Operators of ground-mounted solar farms lose yield to dust, pollen and bird droppings. Washing by hand is slow, and people shouldn't stand on sloping wet glass. They need a radio-controlled solar panel cleaning robot that travels on the modules along a row and washes its whole width in one pass with demineralised water.

A service vehicle drives beside the row. Its crane has a single hook and lifts the robot from row to row. One supply line brings power, air and water. The modules have toughened glass of 3.2 mm, which must not be cracked or scratched, even when the supply fails. The robot must then stay where it is until the crane takes it off.

The maker builds special machines. It saws, welds, turns, mills, routes and folds in house. Local suppliers offer cutting, casting, forging, extrusion, moulding, printing, tube bending, coating and circuit boards.

| Target or limit | Value |
|---|---|
| Number built | 10 a year |
| Output on an unbroken row | at least 2,500 m²/h |
| Slope, wet | up to 30° |
| Gap between module tables | up to 600 mm |
| Frames and clamps above the glass | up to 40 mm |
| Mass | 250 kg |
| Length | at most 7.0 m |
| Width on the road | at most 2.55 m |
| Supply | 230 V, 2 kW; air 8 bar; water 2 to 8 bar |
| Water used | at most 3.5 l/min |
| Pull of the supply line | 300 N |
| Hold after supply failure | at least 30 min |
| Protection | IP54 |
| Build cost | at most EUR 90,000 |

---

**1. What the slope asks**

I size the robot for the 2,800 N at its lifting eye, about 285 kg. On 30° that is 1,400 N down the slope and 2,420 N into the glass. Wet rubber on glass may give a friction of only 0.3, but standing still needs tan 30° = 0.58. Plain wheels or rubber tracks would slide, so the robot must hold itself by suction.

**2. Feet that never stop the brushes**

A frame that steps on suction cups is the simple answer. With a step of 254 mm at 130 mm/s, it moves for 2 s, then spends about 1 s lifting, lowering and sealing. A third of the output is lost.

Instead, fourteen feet circulate on each of four closed tracks. Six stand on each outer run while the others return, so 24 cups of 125 mm hold on an unbroken table. At 660 N each, eleven cups give (11 × 660 + 2,420) × 0.3 = 2,900 N, twice the pull of the slope.

**3. The gap sets the foot pitch**

A cup can't stand over a 600 mm gap or within half its width of an edge. Three foot pitches must therefore span 600 + 125 = 725 mm. Half a turn of a 40-tooth 08B sprocket gives 254 mm, and three make 762 mm. A 38-tooth sprocket gives 724 mm and fails. The robot shifts its feet before a gap, so each run loses only two of its six. A wide, soft nose wheel on each unit reaches the next table first.

**4. Lifting and driving the feet**

Each foot has a guided air cylinder that lifts 45 mm, over a 40 mm frame, and reaches 15 mm down. While a unit turns, two feet carry half the robot, most on level glass: 2,800 / 4 = 700 N each. A 32 mm bore gives 643 N at 8 bar and fails. A 40 mm bore gives 1,005 N.

Each loop's gearmotor gives 20 N m on a chain radius of 81 mm, or 247 N. Four give 990 N against an estimated drag of 600 N. At 92°/s the robot travels 7.8 m/min.

The loaded run is a bought rail with hardened edges. The return run and curves mostly carry raised feet, and stand loads only briefly, as when the robot shifts before a gap. They are milled from 7075.

**5. Two units, so that one can hold**

A single walking unit would have to slide its cups to steer. Two units, 3,262 mm apart, take turns: one holds while the other stands on two feet and swivels 5° about its king pin.

The swivelling unit, estimated at 82 kg, pulls sideways with 402 N about 0.33 m behind the pin. That asks 465 N of an actuator 285 mm ahead of the pin; it gives 750 N and locks itself. A full turn narrows the track by 3,262 × (1 − cos 5°) = 12.4 mm, so the high unit hangs on a cross slide with 15 mm each way.

**6. A truss between them**

On the hook, half the weight acts up to 1.92 m from the eye: 1,400 × 1.92 = 2,690 N m. A 110 × 2 tube as the only beam would bear 150 MPa, more than the 95 MPa or so that welded 6061 stands.

A truss 225 mm deep, of 30 × 30 × 2 chords, bears 53 MPa even if its rear pair carries everything. A lifting beam doubles the top rear chord at the eye. The 110 tube remains, to carry the brush sections.

**7. Five brushes without a stripe**

One brush of 6 m can't follow steps between modules. Five sections in line would leave stripes of at least 117 mm at their end plates and belt cases. I turn each section by 9.5°. Each then sweeps 1,253 mm at a pitch of 1,225, overlaps the next by 28, and the row cleans 6.15 m.

The motor lies behind the spine and drives through a shaft and belt, because a motor at the brush's end would widen the gap. Each section floats 49 mm up and 30 down on two rods. Soft springs leave 32 N on glass of 30°, and 58 N at the upper stop. On level glass the upper stop gives about 71 N. With a friction of 0.5 that takes 71 × 0.5 × 0.08 = 2.8 N m of the motor's 3. This friction is a guess, and belt and bearings take their share too, so the torque must be measured before release and a stronger motor fitted if it exceeds 3.

**8. Air, water, current and stopping**

- One foot of each loop carries a rotary union with slip ring, fed by a cable chain. Lines pass on from foot to foot, so nothing winds up.
- Forty-five 0.4 mm jets share 3 l/min, held by a regulator.
- The supply line enters through a bent arm at the low end. A mesh grip takes its pull.
- A stop cuts the travel, brush and steering motors, and the valves that lift or release a foot. Suction stays on.
- If air fails, check valves hold the cups. A standby compressor on each unit tops them up from a 5 Ah battery.

**9. Making ten a year**

The cost aim and ten robots a year rule out moulds and dies.

- Truss and unit frames: sawn 6061 tube, TIG welded in jigs.
- Plates and sheet: laser-cut, then folded or drilled. Most small pieces are tumbled.
- Carrier clamps: milled from block. Castings would need two patterns for four pieces a robot.
- Foot carriages: laser-cut blanks, whose slot and upright holes are machined in one set-up, for 560 a year.
- Sprocket shafts, bearing housings and king pins: turned.
- Chain guards: PA12 powder printing, which makes floor, lid and walls in one piece without a mould.
- Bought: cylinders, cups, ejectors, rollers, chain, bearings, motors, switchgear and radio.

**10. Assembly and service**

1. Weld the truss; build the feet.
2. Fit shafts and motors to the foot plates, thread the feet onto the tracks, and close the chains.
3. Bolt two loops to each unit frame and hang the units under the truss.
4. Clamp in the carrier tube, strap on the hangers and hang the brush sections.
5. Fit the cabinet and supply arm, then lay the lines.

The front sprocket slides 8 mm forward to tension the chain, and 22 back when worn links are removed. A brush section comes off once its cable and hoses are unplugged and its two float rods unscrewed.

**11. Check against the brief**

| Target | Verdict |
|---|---|
| 10 a year | met: no part needs a mould or die made for it |
| Output | met: 6.15 m × 7.8 m/min × 60 = 2,880 m²/h, above 2,500 |
| 30°, wet | to be tested; calculated hold is above twice the pull with 11 of 24 cups, but must be worked out again with the mass of the larger rollers |
| 600 mm gap | **missed** as drawn: the feet's geometry fits, but the belt cases need skids and the feet larger rollers |
| 40 mm frames | **missed** as drawn: cups clear by 5 mm only while square to the glass. On its 15° ball joint a cup's edge can drop 62.5 × sin 15° = 16 mm, so the joints need centring springs. Belt cases hang 32 mm above the glass, so the bristles must lift each section first. After a gap the cases hang only 32 − 30 = 2 mm above the glass, too low to rely on bristles: a sloping plastic skid ahead of each end plate and belt case must lift the section, and its shape has to be worked out |
| Glass not cracked or scratched | not shown: the nose wheels' load, and grit under cups and bristles, must be tried on a module |
| 250 kg | **missed**: about 285 kg, and more with the larger rollers |
| Length | met: 6.33 m, under 7.0 |
| Road width | met: 2.34 m, under 2.55 |
| 2 kW | to be tested; about 1.7 kW with all motors at rated power and losses |
| Air and water supply | to be tested: at 2 bar of water, the jets need 1 bar, and the climb up a 30° row takes 0.3 bar |
| Water used | met: 3 l/min, under 3.5 |
| Line pull | to be tested: the arm bears 87 MPa, but only two set screws keep it from turning under 300 N × 0.436 m = 131 N m; if they slip, pins must be added through the walls of socket and arm, short of the lines inside |
| 30 min hold | to be tested; 5 Ah / 8 A = 37 min |
| IP54 | to be tested |
| Cost | not costed; stock sections, cut sheet and catalogue parts serve it, but all must be priced before release |

The excess mass is the price of 56 complete feet; the two units make up more than half of the robot. Fewer feet would weaken the hold, so the buyer must say whether crane, vehicle and modules can take the excess. Three more weak spots need tests. Over a gap, a vee roller is estimated to bear 612 N of its rated 625. That leaves 2% for shocks, and feet that break loose could let the robot slide off the row: larger rollers must be chosen, with carriages and rails to match, which adds mass. The loops must also stand further apart, because the support bar between them leaves such rollers no room. A nose wheel may strain the glass to half its strength. Parked without air, the feed arms stay only 2 mm off the glass.

The model that follows still lacks the skids, the cups' centring springs, the larger rollers with their carriages and rails, and the wider spacing of the loops. All of these hold up its release, and so does the buyer's answer on mass.

design.py (build123d, millimetres) builds the pieces and their assembly, and ends with product, the parts list, where each made piece names the folder of its shop programs. Its other words: bodies: what moves as one, the first standing still; joins: how the copies of a body hold; joints: a tree, each at 0 in the pose drawn; stops: copies that meet at the end of a range; loops: pins that close a linkage; couples: gears, screws, belts and cables; springs: their two ends; cables: drawn only; order: each copy with the way it comes from, and how far; show: about six seconds of the product at work; yearly: how many are made in a year; spec: the ratings, loads, sizes and flows of such a product; drives: what moves each axis. Part 1 of 5:

FILE: design.py
"""The glass is z = 0, x runs up the slope along the carrier tube, and the robot travels toward -y."""
import math
from collections import namedtuple

from build123d import *


# ---------------------------------------------------------------- stock; the box sections are extruded, with square corners
CHORD = {"type": "box", "w": 30, "h": 30, "wall": 2, "r": 0}
POST, UPPER_ARM = ({"type": "box", "w": 20, "h": 20, "wall": wall, "r": 0} for wall in (1.5, 2))
LIFTING_TIE = {"type": "box", "w": 50, "h": 30, "wall": 2, "r": 0}
LIFTING_BEAM = {"type": "box", "w": 60, "h": 40, "wall": 3, "r": 0}
TUBE_12, TUBE_16, TUBE_20, TUBE_25 = ({"type": "tube", "d": d, "wall": wall} for d, wall in ((12, 1.5), (16, 1.5), (20, 2), (25, 2)))
PLATE_T = 6
GUSSET_T = 3
SKIN_T, CASE_T = 0.8, 1.5  # hoods and covers; belt cases
HEM_R, HEM_L = SKIN_T, 6  # open hems, turned inward, where a hand or a cable meets the edge of a unit's cover
PITCHES = {3: 0.5, 4: 0.7, 5: 0.8, 6: 1, 8: 1.25, 10: 1.5, 12: 1.75, 16: 2}  # ISO 261 coarse
FINE_PITCH = 1  # M12 x 1 of proximity sensors
RIVET_HOLE, RIVET_HEAD = 7, 0.6  # blind rivet nuts M5, in walls too thin to tap

# ---------------------------------------------------------------- truss
BAY, END_BAY = 466, 300
FRONT_Y, BACK_Y = 390, 810
LOW_Z, TOP_Z = 460, 685
HALF_CHORD = CHORD["w"] / 2
MID_Y = (FRONT_Y + BACK_Y) / 2
TRUSS_TOP = TOP_Z + HALF_CHORD
NODES = [(k - 3.5) * BAY for k in range(8)]
UNIT_X = NODES[-1]
END_X = UNIT_X + END_BAY
END_NODES = [-END_X, -UNIT_X, UNIT_X, END_X]
LIFTING_NODES = NODES[3:6]
SIDE_RUN, END_RUN, PLAN_RUN, FRAME_RISE = 330, 200, 370, 150  # how far each kind of diagonal leans
LIFTING_FROM, LIFTING_TO = -280, 830
EYE_X, EYE_Y = 290, BACK_Y + HALF_CHORD - LIFTING_BEAM["w"] / 2  # over the centre of mass when the robot hangs at 30 degrees
LIFTING_BOLTS = [x + s * 15 for x in (60, 465) for s in (-1, 1)]  # they back up the welds of the lifting beam
LIFTING_SLEEVE, WIDE_WASHER = {"type": "tube", "d": 10, "wall": 1.5}, (6.4, 18, 1.6)  # the sleeves keep the bolts from crushing beam and chord
EYE_PAD = (70, 50, 30)

# ---------------------------------------------------------------- carrier tube and outriggers
CARRIER_D, CARRIER_WALL, CARRIER_L, CARRIER_Z = 110, 2, 5940, 363
ROW_X = 40  # middle of the tube and of the brush row
OUTRIGGER_X = UNIT_X + END_BAY / 2
CLAMP_W, CLAMP_GAP, CLAMP_BACK, CLAMP_EAR, CLAMP_SCREW_Z = 50, 1, 70, 80, 71
CAP_T, CAP_EAR_T = 6, 18
CLAMP_LEAN = 20  # the split leans, so that a belt case can float up past the lower ear
STEM_Y, STEM_TOP = 31, 520
APEX_X, APEX_Z = 13, 495
LOWER_ARM_X, LOWER_ARM_Z = 125, 350
CROSS_BAR_AT = 45  # down the slope of the upper arms
NOSE_Y, NOSE_Z, NOSE_L = 180, 285, 340
STRUT_Z, STAY_X = 625, 80
EDGE_SENSOR_X, EDGE_SENSOR_T, EDGE_SCREWS = 130, 14, (-12, 12)

# ---------------------------------------------------------------- brush sections (x along the brush, y to the rear)
SECTIONS, SECTION_PITCH, SECTION_YAW = 5, 1225, 9.5
SECTION_HALF = 668
INNER_HALF = SECTION_HALF - PLATE_T
BRUSH_D, BRUSH_Z, FILL_L, FILL_TURNS = 160, 80, 1290, 34  # each brush sweeps 1253, and overlaps the next by 28
FILL_ROOT, FILL_TIP, FILL_LEAN = 5, 24, 20
CORE_D, CORE_WALL, CORE_HALF = 50, 1.5, 658
HUB_D, HUB_L, JOURNAL_D, CROSS_PIN_IN = CORE_D - 2 * CORE_WALL - 0.4, 30, 20, 10
HOOD_TOP, HOOD_FRONT, HOOD_REAR, HOOD_R = 178, -60, 58, 3
HOOD_LIP = (-107, 77)
HOOD_TAIL = (88, 148)
HOOD_RETURN = 8  # both long edges are turned in, away from the hand
SPINE = {"type": "box", "w": 60, "h": 30, "wall": 2, "r": 0}
SPINE_Y = 25
SPINE_TOP, SPINE_Z = HOOD_TOP + SPINE["h"], HOOD_TOP + SPINE["h"] / 2
HOOD_SCREWS = [(x, SPINE_Y + 15 * (-1) ** k) for k, x in enumerate((-600, -200, 160, 600))]
SPINE_CLIPS, CLIP_W, CLIP_T, CLIP_LEG = (-250, 605), 18, 0.6, 26  # on the top section
PIPE_D, PIPE_AT, PIPE_GRIP, COLLET_ROOM = 10, (-92, 88), 21, 6  # a push-in fitting takes 21 of pipe, and its collar stays in reach
PIPE_OUT, ELBOW_AT = PIPE_GRIP + COLLET_ROOM, PIPE_GRIP + 8
JETS, JET_PITCH, JET_D = 9, 140, 0.4  # the five pipes together pass 3 l/min at 1 bar
BELT_TEETH, PULLEY_TEETH, BELT_PITCH, BELT_W = 90, 30, 5, 9  # HTD 5M
BELT_CENTRES = (BELT_TEETH - PULLEY_TEETH) * BELT_PITCH / 2
PULLEY_R = PULLEY_TEETH * BELT_PITCH / 2 / math.pi
PULLEY_OUT, PULLEY_HUB, PULLEY_L = 26, 8, 22
BELT_TAKE_UP = 2  # each way: the brush's bearing slides in slots at the belt's end
CASE_LEAN, CASE_R, CASE_TOP_R, CASE_W, CASE_SEAM = 33, 48, 33, 50, 0.4
CASE_POSTS = (62, 105)
SHAFT_D, SHAFT_FLAT, FLAT_L = 12, 11, 21
SHAFT_Y = BELT_CENTRES * math.sin(math.radians(CASE_LEAN))
SHAFT_Z = BRUSH_Z + BELT_CENTRES * math.cos(math.radians(CASE_LEAN))
MOTOR_X, MOTOR_PCD, MOTOR_PILOT, MOTOR_SHAFT_L, BRUSH_MOTOR_D, BRUSH_MOTOR_L, MOTOR_BRACKET_T = -117, 35, 25, 32, 45, 180, 8
COUPLING_X, COUPLING_L, COUPLING_D = -150, 36, 20
SHAFT_GUARD, GUARD_TO = {"type": "tube", "d": MOTOR_PILOT, "wall": 1}, MOTOR_X - 4.3  # it lies in the drive end plate and the motor bracket
Flanged = namedtuple("Flanged", "bore collar boss bolts length")
BIG_BEARING, SMALL_BEARING = Flanged(20, 30, 54, 71, 24), Flanged(12, 22, 36, 46, 20)
BEARING_FLANGE_T = 8

# ---------------------------------------------------------------- hangers
HANGER_MID, HANGER_HALF, ROD_OFF = -115, 335, 20  # the float rods on the spine
RODS = [(HANGER_MID + s * HANGER_HALF, SPINE_Y + s * ROD_OFF) for s in (-1, 1)]
YAW_SIN, YAW_COS = math.sin(math.radians(SECTION_YAW)), math.cos(math.radians(SECTION_YAW))
ROD_Y = HANGER_HALF * YAW_SIN + ROD_OFF * YAW_COS
ROW_Y = -HANGER_MID * YAW_SIN - SPINE_Y * YAW_COS
FLOAT_UP, FLOAT_DOWN = 50, 30  # up nearly as far as the robot sinks when it is parked without air
HANGER_T, HANGER_R, HANGER_W, HANGER_DEEP = 3, 4, 152, 144
HANGER_TOP = CARRIER_Z - CARRIER_D / 2
U_BOLT_X, U_BOLT_Y, U_BOLT_L = 54, CARRIER_D / 2 + 3, 71
SIDE_SENSOR_AT = (47, -17)  # on the cheek of the lowest hanger
GUIDE_D, GUIDE_L, GUIDE_BORE, BUSH_L, GUIDE_Z = 24, 66, 19, 28, SPINE_TOP + FLOAT_UP  # for two linear ball bushes 12 x 19 x 28
BLOCK_W, BLOCK_H, BLOCK_Z = 35, 10, GUIDE_Z + 5
ROD_D, ROD_L, ROD_SEAT_D, ROD_SEAT_L, ROD_SEAT_FLAT, ROD_FLAT_L = 12, 160, 18, SPINE["w"] + 2, 6.5, 14
TILT_SLOTS, ROD_WAY = (0, 5), (ROD_D + 0.4, 4)  # the upper rod's seat slides as the section tilts
ROD_Z = SPINE_Z + ROD_SEAT_FLAT
SPRING_CAP_T, SPRING_CAP_BORE = 3, 12.1
SPRING_Z = BLOCK_Z + BLOCK_H
SPRING_L = ROD_Z + ROD_L - SPRING_CAP_T - SPRING_Z
# 0.26 N/mm each. They leave 32 N of a section's weight on glass of 30 degrees: 16 N at the lower stop, and 58 N at the upper.
SPRING_WIRE, SPRING_D, SPRING_COILS, SPRING_FREE = 1.8, 30, 15.5, 190

# ---------------------------------------------------------------- foot loops
LOOP_X, FRONT_SPROCKET_Y = 210, 412
CHAIN_PITCH, CHAIN_ROLLER, SPROCKET_TEETH = 12.7, 8.51, 40  # ISO 606 08B
CHAIN_R = CHAIN_PITCH / 2 / math.sin(math.pi / SPROCKET_TEETH)
FOOT_PITCH = SPROCKET_TEETH / 2 * CHAIN_PITCH  # half a turn of a sprocket is one step
RUN_FEET = 7  # six stand and one swings round, so that four of each run still hold over a gap of 600
RUN_HALF = (RUN_FEET - 1) * FOOT_PITCH / 2
UNIT_Y = FRONT_SPROCKET_Y + RUN_HALF
TOOTH = 360 / SPROCKET_TEETH
STEP_DONE = 4.5 * TOOTH
TRACK_R, TRACK_W, TRACK_T, TRACK_V, TRACK_H = 125, 64, 6, 2.5, 12  # both edges of its flange are 90 degree vees
STRAIGHT_WEB, CURVE_WEB, LOAD_WEB, LOAD_WALL = 16, 12, 54, 1.6  # the load rail's web is hollow on both sides of its screws
TRACK_RIM, TRACK_LEDGE, TRACK_RUNG, TRACK_CORNER = 7, 0.5, 12, 4  # what is left round the windows in the flanges of the milled tracks
STRAIGHT_WINDOWS, CURVE_WINDOWS = 24, 4  # on each side
BEAM_YS = (490, BACK_Y, 1344, 1858)
BEAM_SCREWS, RAIL_SCREWS = [y - UNIT_Y for y in BEAM_YS], [-530, -97, 435]
CURVE_SCREWS = [15, 90, 165]
DOWEL_D, DOWEL_L = 5, 20  # ISO 2338, across each joint of the track
CUP_D, CUP_H, PAD_H, EJECTOR_H = 125, 46, 22, 20
LIFT, REACH = 45, 15  # a standing cup can rise over a frame of 40, or reach down to a module that lies low
STROKE = LIFT + REACH
CYLINDER_W, CYLINDER_L, CYLINDER_HOLES, CYLINDER_THREAD, ROD_OUT, YOKE_T = 54.5, 45 + STROKE, 38, 14, 7, 10  # ISO 21287, bore 40
LIFT_H = YOKE_T + LIFT + ROD_OUT + CYLINDER_L  # from the yoke's face to the cylinder's top, standing
CARRIAGE_Z, CARRIAGE_T, CARRIAGE_WINDOW = CUP_H + EJECTOR_H + LIFT_H, 10, 30
FOOT_BOARD, BOARD_T, BOARD_BOX, BOARD_LEDGE, BOX_WALL = (44, 56), 1.6, (48, 60, 14), 3.5, 1.5
FOOT_PADS = {"valves": (16, 12), "switch": (0, -23)}  # where its two leads are soldered in
BOX_SCREW, BOX_LUG_T = 37, 2.5  # the screw of the board's box, above the box's middle
BOX_HOLE = (0, CYLINDER_W / 2, 4)  # it goes into the edge of the plate that the cylinder hangs from
BOX_DOWN = BOX_SCREW - BOX_HOLE[2]
ROLLER_D, ROLLER_ROOT, ROLLER_W, ROLLER_NECK, ROLLER_PLAY, ROLLER_STUD = 31, 25, 11, 6, 0.1, 6
ROLLER_THREAD = CARRIAGE_T - 1  # its screw ends inside the carriage, clear of the chain's link
ROLLER_X = (TRACK_W + TRACK_T + ROLLER_ROOT) / 2 - TRACK_V + ROLLER_PLAY
OUTER_SPREAD, INNER_SPREAD = 29, 19.5  # so that all four rollers also bear on the curves
OUTER_ROLLERS, INNER_ROLLERS = ([(x, s * y) for s in (-1, 1)] for x, y in ((ROLLER_X, OUTER_SPREAD), (-ROLLER_X, INNER_SPREAD)))
SWING_R = math.sqrt((TRACK_R + ROLLER_X) ** 2 - OUTER_SPREAD ** 2) - ROLLER_X  # a foot's axis on the curves
CYLINDER_SCREWS = [(s * CYLINDER_HOLES / 2, s * CYLINDER_HOLES / 2) for s in (-1, 1)]
SINK_D, UNION_SINK_D = (2.24 * d for d in (6, 4))  # ISO 10642 M6 and M4
TAKE_UP, TAKE_BACK = 8, 22  # the front sprocket alone moves, by 2 % of the centres in all; it goes back when pairs of links are taken out of a worn chain
LINK_T, LINK_PIN, LINK_SLOT = 1.6, 4.45, 4.6
LINK_FROM, LINK_TO = CHAIN_R - SWING_R - TAKE_BACK, -CARRIAGE_WINDOW / 2  # the chain's pin finds its own place in a cross slot, which it enters from the window before the cylinder shuts that
LINK_WASHER, LINK_CLIP, LINK_PLAY = (10, 1), (7, 0.6), 0.2  # ISO 7089 M5 and DIN 6799 3.2, on which the chain hangs from every foot
CHAIN_W, LINK_STUB = 17, 3
CHAIN_Z = CARRIAGE_Z - LINK_PLAY - LINK_T - 0.1 - CHAIN_W / 2
TRACK_Z = CARRIAGE_Z + CARRIAGE_T + ROLLER_NECK
PLATE_Z = TRACK_Z + TRACK_H
DECK_Z = PLATE_Z + PLATE_T
PLATE_W, WINDOW_W, END_BRIDGE, MID_BRIDGE, RAIL_BRIDGE = 274, 254, (-84, 48), (-20, 8), 14  # the bridges carry the housings, the cable chain and its rails
END_ARM, LAND_D, LAND_BLEND = 24, 24, 4  # the arms of an end bridge; a land round each screw in the rims
HOUSING_D, HOUSING_H, HOUSING_PCD, HOUSING_NECK, SHAFT_WAY, END_PLAY = 78, 70, 64, 36, 30, 0.2
HOUSING_WAIST, HOUSING_FLANGE = 52, 7
BALL_BEARING, COLLAR_D, COLLAR_L = (20, 42, 12), 25, 16  # 6004
SPINDLE_DOWN, SPINDLE_UP, SPINDLE_BORE = 49, 65, 9  # from the top of the foot plate
KEY, KEY_L, KEY_DEEP, KEYWAY_DEEP = 6, 20, 3.5, 2.8  # DIN 6885
SPROCKET_KEY_Z, GEARBOX_KEY_Z = -34, 53
SPROCKET_T, SPROCKET_L, SPROCKET_HUB, SPROCKET_OD = 7.2, 28, 50, 167
NUT_PLATE_W, NUT_PLATE_T, NUT_PLATE_WAY, LID_T = 58, 5, 48, 2
TRAVEL_MOTOR_L, ENCODER_L, MOTOR_PLUG = 185, 45, (0, -46, 124)
INDEX_AT, INDEX_OUT = (TRACK_R - ROLLER_X, sum(MID_BRIDGE) / 2), 1.5  # over the inner rollers
NIP_T, NIP_GAP, NIP_PLAY, NIP_FLARE = 2, 2, 3, 2.5  # the guard round each sprocket: its walls, and its room beside and under the chain
NIP_IN, NIP_OUT, NIP_R = 73.5, 88.5, 86.5  # the chain's way through it, and its floor's rim
NIP_FROM, NIP_TO, NIP_POSTS, NIP_POST_D, NIP_SEAT = -88, 18, [(-11, -94), (11, -94)], 14, 5.5
NIP_Z = CHAIN_Z - CHAIN_W / 2 - NIP_PLAY - NIP_T
NIP_WALL_END = 47  # from the sprocket's axis; there the inner walls stand clear of the teeth with their whole thickness
END_COVER_R = 132

# ---------------------------------------------------------------- feed of each loop
# One foot carries a rotary union on an arm, up and down the loop's middle line. A cable chain brings air and leads to it.
FEED_HOSE, FEED_LINE = 12, 6  # from foot to foot in one sheath; in the cable chain, a hose and a cable
FEED_DROOP = 128  # from either end of a foot line to its lowest point: it is some 270 long, and needs 253 round a sprocket
DRAG_W, DRAG_H, DRAG_R, DRAG_CHEEK, DRAG_FLOOR, DRAG_DOWN = 32, 15, 40, 3, 2.5, 55
DRAG_SCREWS, DRAG_END = (-12, 0), (-18, 6)  # of each end bracket
DRAG_Z = PLATE_Z - DRAG_DOWN - DRAG_H / 2 - DRAG_R  # middle of its bend
FEED_RAIL, FEED_SLOT, FEED_RAIL_L = {"type": "angle", "w": 12, "h": 12, "wall": 1.5}, 20, 1560
FEED_RAIL_X, FEED_RAIL_Z = FEED_SLOT / 2 + FEED_RAIL["w"], DRAG_Z - DRAG_R - DRAG_H / 2 - FEED_RAIL["wall"]
RAIL_HANGER_YS, RAIL_HANGER_T, RAIL_HANGER_LEG, RAIL_HANGER_TOP, RAIL_HANGER_SCREWS = (-450, 450), 2, 13, 14, (-28, 28)
UNION_D, UNION_Z, ROTOR_L, STATOR_L, UNION_LUG_W, UNION_SCREWS = 34, 58, 24, 26, 14, (-10, 10)
FEED_ARM_T, FEED_ARM_R, FEED_ARM_SCREWS, FEED_ARM_TOP = 5, 6.5, (-5, 13), CARRIAGE_Z + CARRIAGE_T + 2
FEED_RISER, FEED_NECK = (-64, -46), (196, 207)  # the arm rises inside the valves, and passes over their hoses and under the guards

# ---------------------------------------------------------------- unit frames, steering and nose wheels
BEAM, FRONT_BEAM = ({"type": "box", "w": 30, "h": 50, "wall": wall, "r": 0} for wall in (2, 3))
BEAM_L, BEAM_TOP, TENSION_Z = 2 * (LOOP_X + TRACK_R + 18), DECK_Z + BEAM["h"], 25
TRACK_XS = [s * LOOP_X + t * TRACK_R for s in (-1, 1) for t in (-1, 1)]
BOSS_D, BOSS_BORE, BOSS_L, BOSS_FLOOR, BOSS_HOLE, BOSS_DRAIN = 22, 18, 51, 10, 9, 4  # one stands in a beam over each track
BAR = {"type": "box", "w": 40, "h": 80, "wall": 2, "r": 0}
BAR_FROM, BAR_TO, BAR_Z = 295, 2060, DECK_Z - BAR["h"] / 2
NOSE_WHEEL_Y, NOSE_PLATE, NOSE_PLATE_T = 245, (CYLINDER_W, 140), 8
NOSE_SCREWS = [(y, -x) for x, y in CYLINDER_SCREWS]  # its cylinder has its valves at the rear
WHEEL_D, WHEEL_W, WHEEL_PLAY, AXLE_D = 75, 140, 1, 12  # its soft tread spreads 580 N over 140 x 30, which strains 3.2 glass to half its strength
FORK_Z, FORK_T, FORK_R, FORK_EYE = DECK_Z - LIFT_H, 5, 6.5, 11
KING_Y, KING_D, KING_BORE, KING_HEAD, KING_PLAY = BACK_Y + BEAM["w"] / 2 + BAR["w"] / 2, 20, 10.5, (32, 5), 0.2
KING_BUSH_D, THRUST_T = 23, 1.5
BOLSTER_W, BOLSTER_T, BOLSTER_FROM, BOLSTER_TO, BOLSTER_Z = 60, 15, 392, 868, BEAM_TOP + THRUST_T  # on the crane, the unit hangs from its tail with 35 MPa
BOLSTER_WINDOW, BOLSTER_WINDOW_Y = (150, 30), 675
BOLSTER_TOP = BOLSTER_Z + BOLSTER_T
KING_L = BOLSTER_T + 2 * THRUST_T + KING_PLAY
CLEVIS, CLEVIS_PIN, CLEVIS_END = {"type": "channel", "w": 30, "h": 30, "wall": 4}, 20, 16
ACTUATOR_IN, STEER = 155, 25  # pin to pin; its stroke each way turns a unit by 5 degrees
STEER_X, STEER_Y, STEER_Z = BOLSTER_W / 2 + CLEVIS_PIN, 560, BEAM_TOP + CLEVIS["w"] / 2
ROD_EYE_X = STEER_X + ACTUATOR_IN + STEER
PIVOTS = [(FRONT_Y, 1), (BACK_Y, -1)]  # each lug, and the side on which its ear lies
PIVOT_Z, PIVOT_R, LUG_T, EAR_T, PIVOT_L, ROCK = 390, 22, 16, 12, 30, 3
PIVOT_PLAY = 0.5  # at each lug, and as much again under each washer: the welded lugs may stand 1 nearer or further apart
CROSS_SLIDE = 15  # each way, of the high unit's cradle: a full turn brings the two tracks 12.4 closer
CRADLE_HALF, CRADLE_ARM, CRADLE_STEM, CRADLE_TOP, CRADLE_TIE = 80, 24, 18, LOW_Z - HALF_CHORD - 1.5, LIFTING_TIE
SLIDE_Z, SLIDE_PIN, SLIDE_PIN_IN, SLIDE_SENSOR_Z = 410, (12, 80), 36, 388  # ISO 8734
SLIDE_LUG_X = CRADLE_HALF + CROSS_SLIDE + 1
BUFFER_X, BUFFER_H, BUFFER_STUD, BUFFER_POST_L = 150, 20, 20, 99.4
COVER_W, COVER_H, COVER_FROM, COVER_TO, COVER_POST_L, COVER_POSTS = 460, 50, 880, 1315, 90, (905, 1290)
JUNCTION, JUNCTION_Y, JUNCTION_SCREWS, JUNCTION_PORT_Z, PLUG_L = (80, 120, 45), 1090, (-48, 48), 26, 14
TANK_D, TANK_L, TANK_Y, TANK_SCREWS, TANK_Z = 110, 360, 1610, (-200, 200), 60
COMPRESSOR_Y, COMPRESSOR_SCREWS = 1955, (-58, 58)
TAIL_SENSOR_Y = BAR_TO - 25

# ---------------------------------------------------------------- cabinet, service plate, supply arm
CABINET_W, CABINET_D, CABINET_T = 930, 210, 2
CABINET_Y, CABINET_Z, CABINET_TOP = 835, 467, 1023
CABINET_H = CABINET_TOP - CABINET_Z
CABINET_BACK = CABINET_Y + CABINET_D
RETURN, ROOF_LIP, RELIEF = 32, 18, 1.5
DOOR_T, DOOR_GAP, GASKET_T, GASKET_W = 2, 6, 9, 10  # the door seats on standoffs and squeezes the foam by a third
DOOR_IN, GASKET_IN = 22, 5  # the gasket runs outside the screws
SIDE_SCREWS = [[(s * (CABINET_W / 2 - DOOR_IN), CABINET_Z + z) for z in (40, CABINET_H / 2, CABINET_H - 40)] for s in (-1, 1)]
FLOOR_SCREWS, ROOF_SCREWS = ([(x, z) for x in (-225, 0, 225)] for z in (CABINET_Z + DOOR_IN, CABINET_TOP - DOOR_IN))
DOOR_SCREWS = SIDE_SCREWS[0] + SIDE_SCREWS[1] + FLOOR_SCREWS + ROOF_SCREWS
BRACKET_T, BRACKET_TO = 4, 1035
BRACKET_BOLTS = [(870, 500), (1005, 500), (1005, 645), (870, 645)]
SEAL_T = 1  # bonded seals close the bolt holes
RECEIVER, RECEIVER_AT, RECEIVER_SEAM, AERIAL_L = (148, 152, 85), (-326, 928), 58, 165
STOP_AT = (940, 958)
EARTH_AT, DOOR_EARTH_AT, TRUSS_EARTH_AT = (1015, 700), (-360, 600), (760, 625)
GLANDS = [(y, z) for z in (855, 820, 785, 750) for y in (875, 910, 945, 980)][2:]
RAIL_ZS, RAIL_FROM, RAIL_TO, RAIL_STUDS = (590, 790), -310, 430, range(-285, 410, 115)  # IEC 60715 TH35, flat on the wall
MODULE_GAP, END_CLAMP_W, STUD_H = 15, 9, 8
STANDOFF_L, STANDOFF_THREAD, DOOR_SHANK, BOARD_SHANK = CABINET_T + STUD_H, 4, 7.1, 4.2
CONTROLLER, CONTROLLER_AT, CONTROLLER_HOLES = (160, 90), (100, 945), (148, 78)
CONTROLLER_PLUGS = (-57, -39, -19, 16, 56, 35)  # CAN, 24 V, services, stop circuit, receiver, side sensor
SERVICE_X, SERVICE_W = (NODES[0] + NODES[1]) / 2, 400
REGULATOR_X, WATER_VALVE_X, SERVICE_SCREWS, PORT_L, PORT_OUT = 130, -90, 88, 70, 36
ARM_X, ARM_BASE_T, SOCKET_D, SOCKET_H, SOCKET_BORE_DEEP = -1705, 8, 70, 90, 38
SOCKET_Z, SOCKET_SCREW_Z = TRUSS_TOP + ARM_BASE_T, 68
SOCKET_WAY, SOCKET_PORT_D, SOCKET_PORT_Z, SOCKET_TURN = 28, 40, 24, 35  # the three lines turn together on this radius
ARM_D, ARM_WALL, ARM_R, ARM_BEND, ARM_FEED, ARM_REACH = 32, 3, 96, 63, 50, 430
ARM_SCREWS = (Vector(0, 1, 0), Vector(-1, 0, 0))  # two set screws press the arm into its seat
ARM_THREAD_L, ARM_PITCH, GRIP_L = 14, 1.5, 150  # M32 x 1.5 for a gland with a cable grip
GUARD_REACH, GUARD_PITCH = 260, 20

UP = (Align.CENTER, Align.CENTER, Align.MIN)
DOWN = (Align.CENTER, Align.CENTER, Align.MAX)
X, Y, Z = Vector(1, 0, 0), Vector(0, 1, 0), Vector(0, 0, 1)


# ================================================================ features that many pieces share
Cut = namedtuple("Cut", "section length start end", defaults=((0, 0), (0, 0)))  # each end: mitre, bevel
Bore = namedtuple("Bore", "at along d depth kind", defaults=("plain",))  # plain, pointed (blind), reamed, dowel (reamed, blind), tapped, fine (tapped), blind (tapped)

Hem = namedtuple("Hem", "at out inward length")  # the middle of an edge on the outer face, the way out of the sheet, and the side that it folds to


def frame(at, z=Z, x=None):
    """A place at a point, with its z and x axes."""
    z = Vector(z).normalized()
    x = Vector(x) if x is not None else (Y if abs(z.X) > 0.9 else X)
    return Location(Plane(origin=at, z_dir=z, x_dir=x - z * x.dot(z)))


def circle_of(pcd, count=4, first=45):
    return [(pcd / 2 * math.cos(a), pcd / 2 * math.sin(a)) for a in (math.radians(first + 360 * k / count) for k in range(count))]


def strut(section, a, b, face_a, face_b, across):
    """The saw cut and the place of a member from a to b, each end flush with a face of that normal."""
    a, b = Vector(a), Vector(b)
    place = frame(a, b - a, across)
    axes = Plane(place)
    slant = lambda n: tuple(math.degrees(math.atan(-n.dot(v) / n.dot(axes.z_dir))) for v in (axes.x_dir, axes.y_dir))
    return Cut(section, (b - a).length, slant(face_a), slant(face_b)), place


def section_of(s):
    with BuildSketch() as section:
        if s["type"] in ("round", "tube"):
            Circle(s["d"] / 2)
        elif s["type"] == "polygon":
            Polygon(*s["outline"], align=None)
        elif s["type"] == "angle":
            Rectangle(s["w"], s["h"], align=Align.MIN)
            with Locations((s["wall"], s["wall"])):
                Rectangle(s["w"], s["h"], align=Align.MIN, mode=Mode.SUBTRACT)
        elif s["type"] == "channel":
            Rectangle(s["w"], s["h"], align=(Align.CENTER, Align.MIN))
            with Locations((0, s["wall"])):
                Rectangle(s["w"] - 2 * s["wall"], s["h"], align=(Align.CENTER, Align.MIN), mode=Mode.SUBTRACT)
        else:
            Rectangle(s["w"], s["h"])
        if s["type"] == "tube":
            Circle(s["d"] / 2 - s["wall"], mode=Mode.SUBTRACT)
        if s["type"] == "box":
            Rectangle(s["w"] - 2 * s["wall"], s["h"] - 2 * s["wall"], mode=Mode.SUBTRACT)
    return section.sketch


def outline(points, corner=0):
    with BuildSketch() as shape:
        with BuildLine():
            Polyline(*points, close=True)
        make_face()
        if corner:
            fillet(shape.vertices(), corner)
    return shape.sketch


def fold_section(points, t, r):
    """The section of a folded sheet. The points follow its outer face, and every bend turns left."""
    outer = [Vector(p) for p in points]
    normals = [Z.cross(b - a).normalized() for a, b in zip(outer, outer[1:])]
    inner = [p + (m + n) * (t / (1 + m.dot(n))) for p, m, n in zip(outer, normals[:1] + normals, normals + normals[-1:])]
    with BuildSketch() as section:
        with BuildLine():
            FilletPolyline(*outer, radius=r + t)
            FilletPolyline(*inner, radius=r)
            Line(outer[0], inner[0])
            Line(outer[-1], inner[-1])
        make_face()
    return section.sketch


def end_hems(points, length, z=0):
    """The hems at both free edges of a folded section."""
    first, last = ((Vector(b) - Vector(a)).normalized() for a, b in (points[:2], points[-2:]))
    return [Hem(Vector(*points[0], z), -first, Z.cross(first), length), Hem(Vector(*points[-1], z), last, Z.cross(last), length)]


def hem(edges):
    """Folds thin sheet back on itself."""
    for edge in edges:
        with BuildSketch() as section:
            with Locations((0, SKIN_T + HEM_R)):
                Circle(SKIN_T + HEM_R)
                Circle(HEM_R, mode=Mode.SUBTRACT)
                Rectangle(HEM_L, HEM_L, align=(Align.MAX, Align.CENTER), mode=Mode.SUBTRACT)
            with Locations((0, SKIN_T + 2 * HEM_R)):
                Rectangle(HEM_L, SKIN_T, align=(Align.MAX, Align.MIN))
        extrude(Plane(edge.at, x_dir=edge.out, z_dir=edge.out.cross(edge.inward)) * section.sketch, amount=edge.length / 2, both=True)


def spin(profile):
    """Revolves (radius, z) points about z."""
    revolve(Plane.XZ * outline(profile), axis=Axis.Z)


def drill(holes):
    for h in holes:
        with Locations(frame(h.at, h.along)):
            Cylinder(h.d / 2, h.depth, align=UP, mode=Mode.SUBTRACT)
            if h.kind == "blind":  # the tap drill goes three pitches deeper
                Cylinder((h.d - PITCHES[h.d]) / 2, h.depth + 3 * PITCHES[h.d], align=UP, mode=Mode.SUBTRACT)
            if h.kind in ("pointed", "dowel"):  # the drill's point of 118 degrees
                with Locations((0, 0, h.depth)):
                    Cone(h.d / 2, 0, 0.3 * h.d, align=UP, mode=Mode.SUBTRACT)


def through(points, d, t, kind="plain"):
    """Holes through a plate that lies on z = 0."""
    return [Bore((x, y, t), (0, 0, -1), d, t, kind) for x, y in points]


def sawn(cut, holes=()):
    """A length of stock along z, with its end cuts and holes."""
    with BuildPart() as member:
        extrude(Pos(0, 0, -60) * section_of(cut.section), amount=cut.length + 120, dir=Z)
        for z, (mitre, bevel), keep in ((0, cut.start, Keep.TOP), (cut.length, cut.end, Keep.BOTTOM)):
            split(bisect_by=Plane((0, 0, z), z_dir=(-math.tan(math.radians(mitre)), -math.tan(math.radians(bevel)), 1)), keep=keep)
        drill(holes)
    return member.part


def turned(profile, holes=()):
    with BuildPart() as piece:
        spin(profile)
        drill(holes)
    return piece.part


def ring(inner, outer, z0, z1):
    return turned([(inner / 2, z0), (outer / 2, z0), (outer / 2, z1), (inner / 2, z1)])


def hexagon(flats, z0, z1, mode=Mode.ADD):
    extrude(Pos(0, 0, z0) * outline(circle_of(flats / math.cos(math.pi / 6), 6, 0)), amount=z1 - z0, dir=Z, mode=mode)


def tangent_belt(r0, r1, centres):
    """Two circles on the x axis, joined by their tangents."""
    s = (r0 - r1) / centres
    c = math.sqrt(1 - s * s)
    with BuildSketch() as shape:
        with BuildLine():
            Line((r0 * s, r0 * c), (centres + r1 * s, r1 * c))
            ThreePointArc((centres + r1 * s, r1 * c), (centres + r1, 0), (centres + r1 * s, -r1 * c))
            Line((centres + r1 * s, -r1 * c), (r0 * s, -r0 * c))
            ThreePointArc((r0 * s, -r0 * c), (-r0, 0), (r0 * s, r0 * c))
        make_face()
    return shape.sketch


# ================================================================ truss
CLEAR_LOW, CLEAR_TOP = LOW_Z + HALF_CHORD, TOP_Z - HALF_CHORD
CLEAR_FRONT, CLEAR_BACK = FRONT_Y + HALF_CHORD, BACK_Y - HALF_CHORD
MID_Z = (LOW_Z + TOP_Z) / 2


def side_diagonal(x=0, y=0, lean=1, run=SIDE_RUN):
    return strut(TUBE_16, (x - lean * run / 2, y, CLEAR_LOW), (x + lean * run / 2, y, CLEAR_TOP), Z, Z, Z)


def plan_diagonal(x=0, z=0, lean=1):
    return strut(TUBE_16, (x - lean * PLAN_RUN / 2, CLEAR_FRONT, z), (x + lean * PLAN_RUN / 2, CLEAR_BACK, z), Y, Y, Y)


def frame_diagonal(x=0, post=POST):
    return strut(TUBE_12, (x, FRONT_Y + post["w"] / 2, MID_Z + FRAME_RISE / 2), (x, BACK_Y - post["w"] / 2, MID_Z - FRAME_RISE / 2), Y, Y, Y)


# An outrigger is drawn about x = 0. Its upper arms lie in one sloping plane, whose y runs up to the truss.
ARM_ROOT, ARM_APEX = Vector(0, FRONT_Y - HALF_CHORD, TOP_Z), Vector(0, STEM_Y, APEX_Z)
ARM_SLOPE = (ARM_ROOT - ARM_APEX).length
WISHBONE = Plane(origin=ARM_ROOT, x_dir=X, z_dir=X.cross(ARM_ROOT - ARM_APEX))


def arm_x(down):
    """The middle of an upper arm, so far down the slope."""
    return END_BAY / 2 + (APEX_X - END_BAY / 2) * down / ARM_SLOPE


def upper_arm(side):
    a, b = ARM_ROOT + X * side * END_BAY / 2, ARM_APEX + X * side * APEX_X
    return strut(UPPER_ARM, a, b, Y, Y, WISHBONE.z_dir.cross(b - a))


def lower_arm(side):
    return strut(TUBE_20, (side * LOWER_ARM_X, FRONT_Y - HALF_CHORD, LOW_Z), (side * APEX_X, CLAMP_BACK, LOWER_ARM_Z), Y, Y, Y)


def cross_bar():
    splay = math.atan((END_BAY / 2 - APEX_X) / ARM_SLOPE)
    half = arm_x(CROSS_BAR_AT) - UPPER_ARM["w"] / 2 / math.cos(splay)
    a, b = (WISHBONE.from_local_coords((s * half, -CROSS_BAR_AT, 0)) for s in (-1, 1))
    return strut(TUBE_20, a, b, *(X * math.cos(splay) - WISHBONE.y_dir * s * math.sin(splay) for s in (-1, 1)), WISHBONE.y_dir)


def nose_strut(side=1):
    return strut(TUBE_25, (side * END_BAY / 2, FRONT_Y - HALF_CHORD, STRUT_Z), (side * END_BAY / 2, NOSE_Y, NOSE_Z + HALF_CHORD), Y, Z, Y)


def nose_stay(side=1):
    return strut(TUBE_16, (side * STAY_X, FRONT_Y, LOW_Z - HALF_CHORD), (side * STAY_X, NOSE_Y + HALF_CHORD, NOSE_Z), Z, Y, Y)


CHORD_L = 2 * END_X + CHORD["w"] + 20
STUB_IN = SECTION_HALF - CORE_HALF + HUB_L  # from an end plate's outer face to the inner end of its stub
DRIVE_SHAFT_L = SECTION_HALF + PULLEY_OUT + PULLEY_L + COUPLING_X - 1

# Everything that is sawn from stock, along its own z.
CUTS = {
    "Chord": Cut(CHORD, CHORD_L),
    "Lifting chord": Cut(CHORD, CHORD_L),
    "Post": Cut(POST, CLEAR_TOP - CLEAR_LOW),
    "End post": Cut(CHORD, CLEAR_TOP - CLEAR_LOW),
    "Tie": Cut(POST, CLEAR_BACK - CLEAR_FRONT),
    "Lifting tie": Cut(LIFTING_TIE, CLEAR_BACK - CLEAR_FRONT),
    "Side diagonal": side_diagonal()[0],
    "End diagonal": side_diagonal(run=END_RUN)[0],
    "Plan diagonal": plan_diagonal()[0],
    "Frame diagonal": frame_diagonal()[0],
    "End frame diagonal": frame_diagonal(post=CHORD)[0],
    "Lifting beam": Cut(LIFTING_BEAM, LIFTING_TO - LIFTING_FROM),
    "Lifting sleeve": Cut(LIFTING_SLEEVE, LIFTING_BEAM["h"] + CHORD["h"]),
    "Eye pad": Cut({"type": "rect", "w": EYE_PAD[1], "h": EYE_PAD[2]}, EYE_PAD[0]),
    "Left upper arm": upper_arm(-1)[0],
    "Right upper arm": upper_arm(1)[0],
    "Lower arm": lower_arm(1)[0],
    "Cross bar": cross_bar()[0],
    "Nose strut": nose_strut()[0],
    "Nose stay": nose_stay()[0],
    "Nose bar": Cut(CHORD, NOSE_L),
    "Carrier tube": Cut({"type": "tube", "d": CARRIER_D, "wall": CARRIER_WALL}, CARRIER_L),
    "Guide block": Cut({"type": "rect", "w": BLOCK_W, "h": BLOCK_H}, HANGER_W - 2 * HANGER_T),
    "Guide sleeve": Cut({"type": "round", "d": GUIDE_D}, GUIDE_L),
    "Spine": Cut(SPINE, 2 * INNER_HALF),
    "Rod seat": Cut({"type": "round", "d": ROD_SEAT_D}, ROD_SEAT_L),
    "Brush core": Cut({"type": "tube", "d": CORE_D, "wall": CORE_WALL}, 2 * CORE_HALF),
    "Idle stub": Cut({"type": "round", "d": JOURNAL_D}, STUB_IN + BIG_BEARING.length + 2),
    "Drive shaft": Cut({"type": "round", "d": SHAFT_D}, DRIVE_SHAFT_L),
    "Shaft guard": Cut(SHAFT_GUARD, SECTION_HALF + GUARD_TO - 0.2),
    "Spray pipe": Cut({"type": "tube", "d": PIPE_D, "wall": 1}, 2 * (SECTION_HALF + PIPE_OUT)),
    "Cross beam": Cut(BEAM, BEAM_L),
    "Front beam": Cut(FRONT_BEAM, BEAM_L),
    "Support bar": Cut(BAR, BAR_TO - BAR_FROM),
    "Feed rail": Cut(FEED_RAIL, FEED_RAIL_L),
    "Cradle tie": Cut(CRADLE_TIE, BACK_Y - FRONT_Y - LUG_T),
    "Buffer post": Cut({"type": "round", "d": 16}, BUFFER_POST_L),
    "King block": Cut({"type": "rect", "w": BAR["w"], "h": BAR["w"]}, BEAM["h"]),
    "Bolster clevis": Cut(CLEVIS, 2 * CLEVIS_END),
    "Unit clevis": Cut(CLEVIS, STEER_Y + CLEVIS_END - BEAM_YS[0] + BEAM["w"] / 2),
}


def leaning(distance):
    """The point so far from the brush's axis toward the drive shaft, as (y, z)."""
    return distance * math.sin(math.radians(CASE_LEAN)), BRUSH_Z + distance * math.cos(math.radians(CASE_LEAN))


def on_split(x, y, z=0):
    """A point of a carrier clamp, measured across and along its split."""
    return Vector(x, y, z).rotate(Axis.Z, CLAMP_LEAN)


def cross_hole(z, d):
    return Bore((d / 2, 0, z), (-1, 0, 0), 5, d)


def beam_holes(section):
    """The bosses for the screws of the tracks stand on a beam's lower wall, and go in through the upper one."""
    return [Bore((0, s * section["h"] / 2, BEAM_L / 2 + x), (0, -s, 0), d, section["wall"]) for x in TRACK_XS for s, d in ((-1, BOSS_HOLE), (1, BOSS_D + 0.25))]


BIG_BOLTS = [leaning(s * BIG_BEARING.bolts / 2) for s in (-1, 1)]
SMALL_BOLTS = [leaning(BELT_CENTRES + s * SMALL_BEARING.bolts / 2) for s in (-1, 1)]
CURVE_HOLES = [(TRACK_R * math.cos(math.radians(a)), TRACK_R * math.sin(math.radians(a))) for a in CURVE_SCREWS]
PLATE_TRACK_SCREWS = [(s * TRACK_R, y) for s in (-1, 1) for y in RAIL_SCREWS] + [(x, s * (RUN_HALF + y)) for s in (-1, 1) for x, y in CURVE_HOLES]
PLATE_BEAM_SCREWS = [(s * TRACK_R, y) for s in (-1, 1) for y in BEAM_SCREWS]
DRAG_POSTS, PLATE_HANGER_SCREWS = [(0, y) for y in DRAG_SCREWS], [(x, y) for y in RAIL_HANGER_YS for x in RAIL_HANGER_SCREWS]
PLATE_COVER_POSTS = [(s * TRACK_R, y - UNIT_Y) for s in (-1, 1) for y in COVER_POSTS]
STRAIGHT_DOWELS = [Bore((s * RUN_HALF, 0, TRACK_H / 2), (-s, 0, 0), DOWEL_D + 0.02, DOWEL_L / 2 + 2, "dowel") for s in (-1, 1)]
CURVE_DOWELS = [Bore((s * TRACK_R, 0, TRACK_H / 2), (0, 1, 0), DOWEL_D, DOWEL_L / 2 + 2, "dowel") for s in (-1, 1)]
HOUSING_SCREWS = circle_of(HOUSING_PCD)
BOX_THREAD, FEED_ARM_HOLES = Bore(BOX_HOLE, -Y, 4, 9, "blind"), [(x, -CYLINDER_W / 2, CARRIAGE_T / 2) for x in FEED_ARM_SCREWS]
BAR_RIVETS = [JUNCTION_Y + y for y in JUNCTION_SCREWS] + [TANK_Y + y for y in TANK_SCREWS] + [COMPRESSOR_Y + y for y in COMPRESSOR_SCREWS]
CLEVIS_HOLES = [Bore((CLEVIS["w"] / 2, CLEVIS_PIN, CLEVIS_END), (-1, 0, 0), 6.1, CLEVIS["w"])]
RAIL_POINTS = [(x, z) for z in RAIL_ZS for x in RAIL_STUDS]
CONTROLLER_POINTS = [(CONTROLLER_AT[0] + s * CONTROLLER_HOLES[0] / 2, CONTROLLER_AT[1] + t * CONTROLLER_HOLES[1] / 2) for s in (-1, 0, 1) for t in (-1, 1)]
RECEIVER_SCREWS = [(RECEIVER_AT[0] + s * 55, RECEIVER_AT[1] + s * 55) for s in (-1, 1)]
SERVICE_POINTS = [(x + s * SERVICE_SCREWS / 2, 35) for x in (REGULATOR_X, WATER_VALVE_X) for s in (-1, 1)]
PIPE_BOSS_R = 14

# Holes that are drilled, reamed or tapped after sawing, cutting, turning or folding.
HOLES = {
    "Eye pad": [Bore((0, EYE_PAD[2] / 2, EYE_PAD[0] / 2), (0, -1, 0), 16, EYE_PAD[2], "tapped")],  # DIN 580 M16
    "Nose bar": [Bore((-HALF_CHORD, 0, NOSE_L / 2 + EDGE_SENSOR_X + x), (1, 0, 0), RIVET_HOLE, CHORD["wall"] + 2) for x in EDGE_SCREWS],
    "Lifting chord": [Bore((0, HALF_CHORD, CHORD_L / 2 + x), (0, -1, 0), LIFTING_SLEEVE["d"] + 0.2, CHORD["h"]) for x in LIFTING_BOLTS],
    "Lifting beam": [Bore((BACK_Y - EYE_Y, LIFTING_BEAM["h"] / 2, x - LIFTING_FROM), (0, -1, 0), LIFTING_SLEEVE["d"] + 0.2, LIFTING_BEAM["h"]) for x in LIFTING_BOLTS],
    "Pivot lug": through([(0, 0)], 12, LUG_T, "reamed"),
    "Pivot ear": through([(0, 0)], 14, EAR_T, "reamed"),
    "Slide lug": through([(0, SLIDE_Z)], 14, EAR_T, "reamed") + through([(0, SLIDE_SENSOR_Z)], 12, EAR_T, "fine"),
    "Cradle end": through([(0, 0)], 12, LUG_T, "reamed")
    + [Bore((s * CRADLE_HALF, SLIDE_Z - PIVOT_Z, LUG_T / 2), X * -s, SLIDE_PIN[0] - 0.02, SLIDE_PIN_IN + 2, "dowel") for s in (-1, 1)],
    "Clamp body": [Bore(on_split(CLAMP_GAP, s * CLAMP_SCREW_Z, CLAMP_W / 2), on_split(1, 0), 8, 19, "blind") for s in (-1, 1)],
    "Clamp cap": [Bore((-CLAMP_GAP, s * CLAMP_SCREW_Z, CLAMP_W / 2), (-1, 0, 0), 9, CAP_EAR_T) for s in (-1, 1)],
    "Guide block": [Bore((0, BLOCK_H / 2, CUTS["Guide block"].length / 2), (0, -1, 0), GUIDE_D + 0.1, BLOCK_H)],
    "Guide sleeve": through([(0, 0)], GUIDE_BORE, GUIDE_L, "reamed"),
    "Spine": [Bore((y - SPINE_Y, -SPINE["h"] / 2, INNER_HALF + x), (0, 1, 0), RIVET_HOLE, SPINE["wall"] + 2) for x, y in HOOD_SCREWS],
    "Rod seat": [Bore((ROD_SEAT_FLAT, 0, ROD_SEAT_L / 2 + ROD_OFF), (-1, 0, 0), 10, ROD_SEAT_FLAT + ROD_SEAT_D / 2, "tapped")],
    "Drive end plate": through(SMALL_BOLTS, 6.6, PLATE_T) + through([leaning(d) for d in CASE_POSTS], 5, PLATE_T, "tapped"),
    "Idle end plate": through(BIG_BOLTS, 6.6, PLATE_T) + [Bore((PIPE_AT[0] - PIPE_BOSS_R, PIPE_AT[1], PLATE_T / 2), (1, 0, 0), 3, PIPE_BOSS_R - 3, "tapped")],
    "Motor bracket": through([(SHAFT_Y + x, SHAFT_Z + y) for x, y in circle_of(MOTOR_PCD)], 4.5, MOTOR_BRACKET_T),
    "Brush core": [cross_hole(z, CORE_D) for z in (CROSS_PIN_IN, 2 * CORE_HALF - CROSS_PIN_IN)],
    "Brush hub": [cross_hole(HUB_L - CROSS_PIN_IN, HUB_D)],
    "Idle stub": [cross_hole(HUB_L - CROSS_PIN_IN, JOURNAL_D)],
    "Drive stub": [cross_hole(HUB_L - CROSS_PIN_IN, JOURNAL_D)],
    "Spray pipe": [Bore((0, -PIPE_D / 2, SECTION_HALF + PIPE_OUT + (k - JETS // 2) * JET_PITCH), (0, 1, 0), JET_D, 2) for k in range(JETS)],
    "Straight track": through([(x, 0) for x in RAIL_SCREWS], 6, TRACK_H, "tapped") + through([(x, 0) for x in BEAM_SCREWS], 8, TRACK_H, "tapped"),
    "Curved track": through(CURVE_HOLES, 6, TRACK_H, "tapped"),
    "Cross beam": beam_holes(BEAM),
    "Track boss": [Bore((0, BOSS_D / 2, BOSS_FLOOR + BOSS_DRAIN / 2 + 0.5), -Y, BOSS_DRAIN, BOSS_DRAIN)],

    "Front beam": beam_holes(FRONT_BEAM) + [Bore((BEAM["w"] / 2, TENSION_Z - BEAM["h"] / 2, BEAM_L / 2 + s * LOOP_X), (-1, 0, 0), 9, BEAM["w"]) for s in (-1, 1)],
    "Support bar": [Bore((0, -BAR["h"] / 2, y - BAR_FROM), (0, 1, 0), RIVET_HOLE, BAR["wall"] + 2) for y in BAR_RIVETS]
    + [Bore((BAR["w"] / 2, 0, TAIL_SENSOR_Y + y - BAR_FROM), (-1, 0, 0), RIVET_HOLE, BAR["wall"] + 2) for y in EDGE_SCREWS],
    "Buffer post": [Bore((0, 0, BUFFER_POST_L), (0, 0, -1), 8, BUFFER_STUD + 3, "blind")],
    "King block": [Bore((0, 0, BEAM["h"]), (0, 0, -1), 10, 25, "blind")],
    "Bolster": through([(0, y) for y in (BEAM_YS[0], KING_Y)], KING_BUSH_D, BOLSTER_T, "reamed"),
    "Bolster clevis": CLEVIS_HOLES,
    "Unit clevis": CLEVIS_HOLES,
    "Nose plate": through(NOSE_SCREWS, 6.6, NOSE_PLATE_T) + [BOX_THREAD._replace(at=Vector(BOX_HOLE).rotate(Axis.Z, -90), along=-X)],
    "Foot carriage": [BOX_THREAD],
    "Feed carriage": [BOX_THREAD] + [Bore(at, Y, 5, 8.5, "blind") for at in FEED_ARM_HOLES],
    "Feed arm": [Bore((0, UNION_Z - FEED_ARM_T, x - SWING_R), Y, 4.5, FEED_ARM_T) for x in UNION_SCREWS],
    "Foot plate": through(DRAG_POSTS + PLATE_HANGER_SCREWS + PLATE_COVER_POSTS, 5, PLATE_T, "tapped") + through([INDEX_AT], 12, PLATE_T, "fine")
    + through(PLATE_TRACK_SCREWS + [(x, RUN_HALF + y) for x, y in HOUSING_SCREWS], 6.6, PLATE_T) + through(PLATE_BEAM_SCREWS, 9, PLATE_T),
    "Nut plate": through(HOUSING_SCREWS, 6, NUT_PLATE_T, "tapped") + through(NIP_POSTS, 5, NUT_PLATE_T, "tapped"),
    "Bearing housing": through(HOUSING_SCREWS, 7.5, HOUSING_H),
    "Service plate": through(SERVICE_POINTS, 5, BRACKET_T, "tapped"),
    "Cabinet bracket": through([TRUSS_EARTH_AT], 5, BRACKET_T, "tapped"),
    "Arm socket": [Bore((SOCKET_D / 2, 0, SOCKET_PORT_Z), (-1, 0, 0), SOCKET_PORT_D, SOCKET_D / 2 - 3, "pointed")]
    + [Bore(way * SOCKET_D / 2 + Z * SOCKET_SCREW_Z, -way, 8, SOCKET_D / 2 - 12, "tapped") for way in ARM_SCREWS],
}


def member(name):
    return sawn(CUTS[name], HOLES.get(name, ()))


def make_chord():
    return member("Chord")


def make_lifting_chord():
    return member("Lifting chord")


def make_post():
    return member("Post")


def make_end_post():
    return member("End post")


def make_tie():
    return member("Tie")


def make_lifting_tie():
    return member("Lifting tie")


def make_side_diagonal():
    return member("Side diagonal")


def make_end_diagonal():
    return member("End diagonal")


def make_plan_diagonal():
    return member("Plan diagonal")


def make_frame_diagonal():
    return member("Frame diagonal")


def make_end_frame_diagonal():
    return member("End frame diagonal")


def make_lifting_beam():
    return member("Lifting beam")


def make_lifting_sleeve():
    return member("Lifting sleeve")


def make_eye_pad():
    return member("Eye pad")


def make_left_upper_arm():
    return member("Left upper arm")


def make_right_upper_arm():
    return member("Right upper arm")


def make_lower_arm():
    return member("Lower arm")


def make_cross_bar():
    return member("Cross bar")


def make_nose_strut():
    return member("Nose strut")


def make_nose_stay():
    return member("Nose stay")


def make_nose_bar():
    return member("Nose bar")


def make_carrier_tube():
    return member("Carrier tube")


def make_guide_block():
    return member("Guide block")


def make_guide_sleeve():
    return member("Guide sleeve")


# Slots in the spine: middle, length, width. The rod seats lie in its side walls, and the rods come down through its top.
SEAT_SLOTS = [(INNER_HALF + x, ROD_SEAT_D + 0.1 + slide, ROD_SEAT_D + 0.1) for (x, _), slide in zip(RODS, TILT_SLOTS)]
ROD_SLOTS = [((INNER_HALF + x, y - SPINE_Y), sum(ROD_WAY) + slide, ROD_WAY[0]) for (x, y), slide in zip(RODS, TILT_SLOTS)]


def slot(length, width):
    with BuildSketch() as shape:
        SlotOverall(length, width) if length > width else Circle(width / 2)
    return shape.sketch


def make_spine():
    with BuildPart() as spine:
        add(member("Spine"))
        with BuildSketch(Plane((0, 0, 0), x_dir=Z, z_dir=X)):
            for z, length, width in SEAT_SLOTS:
                with Locations((z, 0)):
                    add(slot(length, width))
        extrude(amount=SPINE["w"], both=True, mode=Mode.SUBTRACT)
        with BuildSketch(Plane((0, 0, 0), x_dir=Z, z_dir=Y)):
            for at, length, width in ROD_SLOTS:
                with Locations(at):
                    add(slot(length, width))
        extrude(amount=SPINE["h"], mode=Mode.SUBTRACT)
    return spine.part


def make_rod_seat():
    """A pin across the spine, on which the section tilts. A float rod is screwed down onto its flat."""
    with BuildPart() as seat:
        add(member("Rod seat"))
        mill_flats(FLATS["Rod seat"], ROD_SEAT_FLAT)
    return seat.part


def make_shaft_guard():
    return member("Shaft guard")


def make_brush_core():
    return member("Brush core")


def make_idle_stub():
    return member("Idle stub")


def make_spray_pipe():
    return member("Spray pipe")


def make_cross_beam():
    return member("Cross beam")


def make_front_beam():
    return member("Front beam")


def make_support_bar():
    return member("Support bar")


def make_feed_rail():
    return member("Feed rail")


def make_cradle_tie():
    return member("Cradle tie")


def make_buffer_post():
    return member("Buffer post")


def make_king_block():
    return member("King block")


def make_bolster_clevis():
    return member("Bolster clevis")


def make_unit_clevis():
    return member("Unit clevis")


def make_apex_gusset():
    top, tip = 215, 370
    with BuildPart() as gusset:
        extrude(outline([(-arm_x(top) - 5, -top), (-arm_x(tip) - 5, -tip), (arm_x(tip) + 5, -tip), (arm_x(top) + 5, -top)], 4), amount=GUSSET_T, dir=Z)
        with Locations((-29, -top - 32), (29, -top - 32), (0, -top - 85)):
            Hole(12)
    return gusset.part


def make_corner_gusset():
    top, tip = CROSS_BAR_AT - 5, 150
    with BuildPart() as gusset:
        extrude(outline([(arm_x(top) + 5, -top), (arm_x(top) - 80, -top), (arm_x(top) - 80, -top - 14), (arm_x(tip) - 12, -tip), (arm_x(tip) + 5, -tip)], 4), amount=GUSSET_T, dir=Z)
        with Locations((arm_x(top) - 40, -top - 36)):
            Hole(9)
    return gusset.part


def make_clamp_body():
    """Rear half of a carrier clamp, with the stem for the upper arms. Its x is the robot's y."""
    with BuildPart() as body:
        with BuildSketch() as side:
            ears, top = [on_split(CLAMP_GAP, s * CLAMP_EAR) for s in (-1, 1)], STEM_TOP - CARRIER_Z
            root = Vector(CLAMP_GAP, ears[1].Y + (CLAMP_GAP - ears[1].X) * math.tan(math.radians(CLAMP_LEAN)))
            Polygon(ears[0], on_split(STEM_Y, -CLAMP_EAR), (CLAMP_BACK, -36), (CLAMP_BACK, 36), (STEM_Y, CLAMP_EAR), (STEM_Y, top), (CLAMP_GAP, top), root, ears[1], align=None)
            sharp = [*ears, Vector(CLAMP_GAP, top)]
            fillet([v for v in side.vertices() if Vector(v) not in sharp], 12)
            Circle(CARRIER_D / 2, mode=Mode.SUBTRACT)
        extrude(amount=CLAMP_W)
        drill(HOLES["Clamp body"])
    return body.part


def make_clamp_cap():
    with BuildPart() as cap:
        with BuildSketch() as side:
            Circle(CARRIER_D / 2 + CAP_T)
            Rectangle(2 * (CLAMP_GAP + CAP_EAR_T), 2 * CLAMP_EAR)
            fillet([v for v in side.vertices() if v.X < 0 and abs(v.Y) < CLAMP_EAR - 1], 6.5)
            Circle(CARRIER_D / 2, mode=Mode.SUBTRACT)
            split(bisect_by=Plane.YZ.offset(-CLAMP_GAP), keep=Keep.BOTTOM)
        extrude(amount=CLAMP_W)
        drill(HOLES["Clamp cap"])
    return cap.part


def pivot_plate(name, base, reach, t):
    """A plate that tapers from its welded edge to a round eye at the origin."""
    with BuildPart() as plate:
        with BuildSketch():
            Polygon((PIVOT_R, 0), (base / 2, reach - 6), (base / 2, reach), (-base / 2, reach), (-base / 2, reach - 6), (-PIVOT_R, 0), align=None)
            Circle(PIVOT_R)
        extrude(amount=t)
        drill(HOLES[name])
    return plate.part


def make_pivot_lug():
    return pivot_plate("Pivot lug", 100, LOW_Z - HALF_CHORD - PIVOT_Z, LUG_T)


def make_pivot_ear():
    return pivot_plate("Pivot ear", BOLSTER_W - 10, PIVOT_Z - BOLSTER_TOP, EAR_T)


def make_slide_lug():
    """Its y is the robot's z."""
    with BuildPart() as lug:
        with BuildSketch() as side, Locations((0, LOW_Z - HALF_CHORD)):
            Rectangle(CHORD["w"], LOW_Z - HALF_CHORD - SLIDE_SENSOR_Z + 12, align=(Align.CENTER, Align.MAX))
            fillet(side.vertices().group_by(Axis.Y)[0], 12)
        extrude(amount=EAR_T)
        drill(HOLES["Slide lug"])
    return lug.part


def make_cradle_end():
    """The high unit rocks on its stem, and its two arms carry the pins of the cross slide."""
    low, high = (SLIDE_Z - PIVOT_Z + s * CRADLE_ARM / 2 for s in (-1, 1))
    crown, top = CRADLE_TIE["w"] / 2 + 3, CRADLE_TOP - PIVOT_Z
    half = [(CRADLE_STEM, -CRADLE_STEM), (CRADLE_STEM, low), (CRADLE_HALF, low), (CRADLE_HALF, high), (crown + 15, high), (crown, top)]
    with BuildPart() as end:
        extrude(outline(half + [(-x, y) for x, y in half[::-1]], 2), amount=LUG_T, dir=Z)
        drill(HOLES["Cradle end"])
    return end.part


def make_cabinet_bracket():
    """A fork whose prongs pass the truss's diagonals. Its x and y are the robot's y and z."""
    with BuildPart() as bracket:
        with BuildSketch():
            add(outline([(FRONT_Y - HALF_CHORD, CLEAR_LOW), (BRACKET_TO, CLEAR_LOW), (BRACKET_TO, CLEAR_TOP), (FRONT_Y - HALF_CHORD, CLEAR_TOP)], 3))
            with Locations((FRONT_Y, MID_Z)):
                SlotOverall(2 * (CABINET_Y + 30 - FRONT_Y), 64, mode=Mode.SUBTRACT)
            with Locations(*BRACKET_BOLTS):
                Circle(4.5, mode=Mode.SUBTRACT)
        extrude(amount=BRACKET_T)
        drill(HOLES["Cabinet bracket"])
    return bracket.part


def make_service_plate():
    with BuildPart() as plate:
        with BuildSketch():
            RectangleRounded(SERVICE_W, CLEAR_TOP - CLEAR_LOW, 3)
            with Locations((-70, -60)), GridLocations(50, 0, 5, 1):
                Circle(11, mode=Mode.SUBTRACT)
        extrude(amount=BRACKET_T)
        drill(HOLES["Service plate"])
    return plate.part


def make_arm_base():
    with BuildPart() as base:
        with BuildSketch():
            RectangleRounded(100, BACK_Y - FRONT_Y + 10, 6)
            Circle(6, mode=Mode.SUBTRACT)  # drain
        extrude(amount=ARM_BASE_T)
    return base.part


SOCKET_OUTSIDE = [(SOCKET_D / 2 - 1, 0), (SOCKET_D / 2, 1), (SOCKET_D / 2, SOCKET_H - 12), (SOCKET_D / 2 - 10, SOCKET_H)]
